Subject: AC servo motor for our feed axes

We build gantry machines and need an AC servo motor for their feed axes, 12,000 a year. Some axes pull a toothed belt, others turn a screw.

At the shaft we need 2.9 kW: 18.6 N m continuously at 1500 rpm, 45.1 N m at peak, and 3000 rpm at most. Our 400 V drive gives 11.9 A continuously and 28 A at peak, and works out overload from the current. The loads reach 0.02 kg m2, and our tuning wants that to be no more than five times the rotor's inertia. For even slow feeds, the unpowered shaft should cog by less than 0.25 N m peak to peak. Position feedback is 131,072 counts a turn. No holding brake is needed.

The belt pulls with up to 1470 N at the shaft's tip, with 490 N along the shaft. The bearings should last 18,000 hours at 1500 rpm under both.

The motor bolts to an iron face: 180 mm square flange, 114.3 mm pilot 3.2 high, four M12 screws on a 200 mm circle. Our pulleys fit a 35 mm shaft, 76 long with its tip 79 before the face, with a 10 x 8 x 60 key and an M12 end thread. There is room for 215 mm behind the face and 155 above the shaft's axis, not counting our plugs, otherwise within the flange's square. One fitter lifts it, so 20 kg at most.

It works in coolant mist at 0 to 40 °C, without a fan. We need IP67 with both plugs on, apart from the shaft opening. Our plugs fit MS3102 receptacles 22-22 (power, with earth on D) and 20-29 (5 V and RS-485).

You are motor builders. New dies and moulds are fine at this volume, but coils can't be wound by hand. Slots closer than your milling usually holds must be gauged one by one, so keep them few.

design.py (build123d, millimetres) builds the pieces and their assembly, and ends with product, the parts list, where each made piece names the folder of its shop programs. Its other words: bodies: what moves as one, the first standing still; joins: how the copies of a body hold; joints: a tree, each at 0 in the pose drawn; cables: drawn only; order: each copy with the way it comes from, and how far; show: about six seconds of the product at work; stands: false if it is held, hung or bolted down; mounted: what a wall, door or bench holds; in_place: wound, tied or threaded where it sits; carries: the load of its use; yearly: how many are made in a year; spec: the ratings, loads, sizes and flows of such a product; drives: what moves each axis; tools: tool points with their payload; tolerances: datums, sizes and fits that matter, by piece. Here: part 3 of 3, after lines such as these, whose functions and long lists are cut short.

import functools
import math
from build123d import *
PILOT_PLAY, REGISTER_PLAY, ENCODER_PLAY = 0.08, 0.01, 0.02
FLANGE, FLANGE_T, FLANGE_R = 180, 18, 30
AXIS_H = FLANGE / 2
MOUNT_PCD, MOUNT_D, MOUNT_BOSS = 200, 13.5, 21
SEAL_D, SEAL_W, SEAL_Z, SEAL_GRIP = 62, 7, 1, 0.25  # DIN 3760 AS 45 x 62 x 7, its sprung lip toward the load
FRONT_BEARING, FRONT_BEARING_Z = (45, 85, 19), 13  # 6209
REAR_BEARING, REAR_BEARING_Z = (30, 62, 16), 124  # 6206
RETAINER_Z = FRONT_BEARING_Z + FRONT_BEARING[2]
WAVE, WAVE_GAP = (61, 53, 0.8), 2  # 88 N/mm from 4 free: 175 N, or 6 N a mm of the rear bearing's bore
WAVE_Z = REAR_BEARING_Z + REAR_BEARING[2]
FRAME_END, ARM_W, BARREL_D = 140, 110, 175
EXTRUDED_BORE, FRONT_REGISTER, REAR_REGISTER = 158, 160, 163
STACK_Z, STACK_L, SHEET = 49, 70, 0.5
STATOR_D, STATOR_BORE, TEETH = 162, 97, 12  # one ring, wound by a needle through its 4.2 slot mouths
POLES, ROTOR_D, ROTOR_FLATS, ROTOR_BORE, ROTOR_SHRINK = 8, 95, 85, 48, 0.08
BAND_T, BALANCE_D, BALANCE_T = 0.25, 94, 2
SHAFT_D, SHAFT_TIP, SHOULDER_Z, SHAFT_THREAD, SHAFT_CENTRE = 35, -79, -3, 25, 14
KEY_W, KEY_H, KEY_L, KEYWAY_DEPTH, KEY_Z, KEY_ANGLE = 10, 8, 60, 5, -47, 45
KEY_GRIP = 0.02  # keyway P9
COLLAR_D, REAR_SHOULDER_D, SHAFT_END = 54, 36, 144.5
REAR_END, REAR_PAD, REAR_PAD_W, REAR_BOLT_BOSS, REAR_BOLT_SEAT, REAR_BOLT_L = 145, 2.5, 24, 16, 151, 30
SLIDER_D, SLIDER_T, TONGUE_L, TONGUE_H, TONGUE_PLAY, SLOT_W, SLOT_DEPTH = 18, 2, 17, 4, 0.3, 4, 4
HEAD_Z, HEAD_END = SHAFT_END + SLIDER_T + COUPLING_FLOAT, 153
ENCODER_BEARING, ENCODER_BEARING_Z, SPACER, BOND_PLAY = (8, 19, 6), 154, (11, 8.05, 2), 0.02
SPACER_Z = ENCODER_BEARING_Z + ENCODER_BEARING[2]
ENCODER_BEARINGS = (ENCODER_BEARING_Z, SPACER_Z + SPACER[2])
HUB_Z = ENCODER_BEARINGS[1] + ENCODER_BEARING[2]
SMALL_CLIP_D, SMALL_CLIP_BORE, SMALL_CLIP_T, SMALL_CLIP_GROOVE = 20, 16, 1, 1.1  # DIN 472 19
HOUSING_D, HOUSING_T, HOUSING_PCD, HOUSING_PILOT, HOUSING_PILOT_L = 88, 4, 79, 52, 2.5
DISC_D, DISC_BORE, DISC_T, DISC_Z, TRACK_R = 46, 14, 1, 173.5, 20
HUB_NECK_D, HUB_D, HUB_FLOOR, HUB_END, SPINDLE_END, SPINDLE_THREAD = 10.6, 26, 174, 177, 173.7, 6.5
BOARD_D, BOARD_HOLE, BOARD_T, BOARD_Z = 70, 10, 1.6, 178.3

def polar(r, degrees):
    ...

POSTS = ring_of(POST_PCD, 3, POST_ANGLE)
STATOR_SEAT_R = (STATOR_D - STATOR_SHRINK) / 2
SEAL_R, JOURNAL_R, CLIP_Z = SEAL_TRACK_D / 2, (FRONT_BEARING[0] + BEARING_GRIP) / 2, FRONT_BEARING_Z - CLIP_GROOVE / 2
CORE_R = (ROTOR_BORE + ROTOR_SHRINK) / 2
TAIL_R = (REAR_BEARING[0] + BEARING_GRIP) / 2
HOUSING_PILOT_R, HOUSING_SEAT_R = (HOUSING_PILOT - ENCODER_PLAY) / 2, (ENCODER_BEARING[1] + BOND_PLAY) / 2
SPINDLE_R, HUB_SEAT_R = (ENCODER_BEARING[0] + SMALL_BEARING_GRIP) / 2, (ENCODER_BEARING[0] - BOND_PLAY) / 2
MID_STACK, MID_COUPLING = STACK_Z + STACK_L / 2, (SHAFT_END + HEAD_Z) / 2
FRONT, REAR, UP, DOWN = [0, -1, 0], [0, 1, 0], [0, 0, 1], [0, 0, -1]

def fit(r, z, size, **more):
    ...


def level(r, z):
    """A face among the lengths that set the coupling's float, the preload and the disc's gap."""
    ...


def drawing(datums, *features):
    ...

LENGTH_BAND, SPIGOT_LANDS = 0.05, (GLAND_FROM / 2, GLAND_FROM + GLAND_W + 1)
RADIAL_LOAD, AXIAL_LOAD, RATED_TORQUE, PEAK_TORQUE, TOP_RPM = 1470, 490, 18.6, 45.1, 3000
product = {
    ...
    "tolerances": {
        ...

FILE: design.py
        "Frame": drawing([[0, FLANGE / 2 - 3, FLANGE_T], [FRONT_REGISTER / 2, 0, FLANGE_T + 5]],
                         fit(FRONT_REGISTER / 2, FLANGE_T + 5, "H6"), fit(REAR_REGISTER / 2, FRAME_END - 4, "H6", position=0.04),
                         fit(STATOR_SEAT_R, MID_STACK, "JS7", position=0.04), level(FLANGE / 2 - 3, FRAME_END)),
        "Stator lamination": drawing([[STATOR_BORE / 2 + 10, 0, 0]], {"at": [*polar(STATOR_D / 2, 180 / TEETH), SHEET / 2], "size": [-0.06, 0.06]}),
        "Rotor lamination": drawing([[0, ROTOR_BORE / 2 + 5, 0]], fit(ROTOR_BORE / 2, SHEET / 2, [-0.04, 0.04])),
        "Balance ring": drawing([[0, ROTOR_BORE / 2 + 5, 0]], fit(ROTOR_BORE / 2, BALANCE_T / 2, "H7")),
        "Rear bracket": drawing([[0, FLANGE / 2 - 3, FRAME_END], [(REAR_REGISTER - REGISTER_PLAY) / 2, 0, FRAME_END - 1]],
                                *[fit((REAR_REGISTER - REGISTER_PLAY) / 2, FRAME_END - land, "js6") for land in SPIGOT_LANDS],
                                *[fit(REAR_BEARING[1] / 2, z, "H6", position=0.03, ra=0.8) for z in (REAR_BEARING_Z + 1, WAVE_Z - 5)],
                                fit(HOUSING_PILOT / 2, REAR_END - 1, "H7", position=0.03), level(REAR_BEARING[1] / 2 - 2, WAVE_Z + WAVE_GAP), level(HOUSING_PILOT / 2 + 5, REAR_END)),
        "Shaft": drawing([[0, COLLAR_D / 2 - 2, RETAINER_Z], [0, JOURNAL_R, FRONT_BEARING_Z + 5]],
                         fit(SHAFT_D / 2, KEY_Z, [0, 0.01], position=0.02, ra=0.8), fit(SEAL_R, SEAL_Z + 3, [0, 0.05], ra=0.4),
                         fit(JOURNAL_R, FRONT_BEARING_Z + 5, [-0.008, 0.003], ra=0.8), fit(CORE_R, MID_STACK, "js6", ra=0.8),
                         fit(TAIL_R, REAR_BEARING_Z + 5, [-0.008, 0.001], position=0.015, ra=0.8), level(TAIL_R + 2, REAR_BEARING_Z),
                         {"at": [SLIDER_D / 2, 0, SHAFT_END], "place": LENGTH_BAND},
                         *[{"at": [SHAFT_D / 2 - 3, side * (KEY_W - KEY_GRIP) / 2, KEY_Z], "place": 0.01} for side in (1, -1)],
                         *[{"at": [side * SLOT_W / 2, SLIDER_D / 2, SHAFT_END - 2], "place": 0.03, "ra": 0.8} for side in (1, -1)]),
        "Encoder housing": drawing([[0, HOUSING_D / 2 - 5, REAR_END], [0, HOUSING_PILOT_R, REAR_END - 1]],
                                   fit(HOUSING_PILOT_R, REAR_END - 1, "js6"), *[fit(HOUSING_SEAT_R, z + 3, "JS7", position=0.03) for z in ENCODER_BEARINGS],
                                   level((HOUSING_SEAT_R + SMALL_CLIP_D / 2) / 2, SPACER_Z), {"at": [POSTS[0][0] + 2.5, POSTS[0][1], BOARD_Z], "place": LENGTH_BAND}),
        "Encoder shaft": drawing([[0, HUB_NECK_D / 2 - 0.5, ENCODER_BEARING_Z], [0, SPINDLE_R, ENCODER_BEARING_Z + 3]],
                                 fit(SPINDLE_R, ENCODER_BEARING_Z + 3, "js5", ra=0.4), fit(HUB_SEAT_R, HUB_Z + 3, "js6"), level(SLIDER_D / 2 - 3, HEAD_Z),
                                 *[{"at": [0, side * SLOT_W / 2, HEAD_Z + 2], "place": 0.03, "ra": 0.8} for side in (1, -1)]),
        "Disc hub": drawing([[0, HUB_NECK_D / 2 - 0.6, HUB_Z], [0, ENCODER_BEARING[0] / 2, HUB_Z + 3]],
                            fit(ENCODER_BEARING[0] / 2, HUB_Z + 3, "H7"), {"at": [0, HUB_D / 2 - 3, DISC_Z], "place": 0.02}),
    },
    "stands": False,
    "mounted": ["Front bracket-1"],
    "spec": {
        "grams": 18000, "size": [180, 271, 230], "volts": 400, "watts": 2900, "ip": 67, "rpm": TOP_RPM, "celsius": [0, 40],  # IP67 with both plugs on, apart from the shaft opening
        "mates": [["Front bracket-1", f"PCD {MOUNT_PCD}"], ["Shaft-1", "M12"]],
        "loads": [{"on": "Shaft-1", "newtons": RADIAL_LOAD, "way": DOWN, "at": [0, SHAFT_TIP, AXIS_H]},
                  {"on": "Shaft-1", "newtons": AXIAL_LOAD, "way": REAR, "at": [0, SHAFT_TIP, AXIS_H]},
                  {"joint": "shaft", "newton_metres": PEAK_TORQUE}],
    },
}
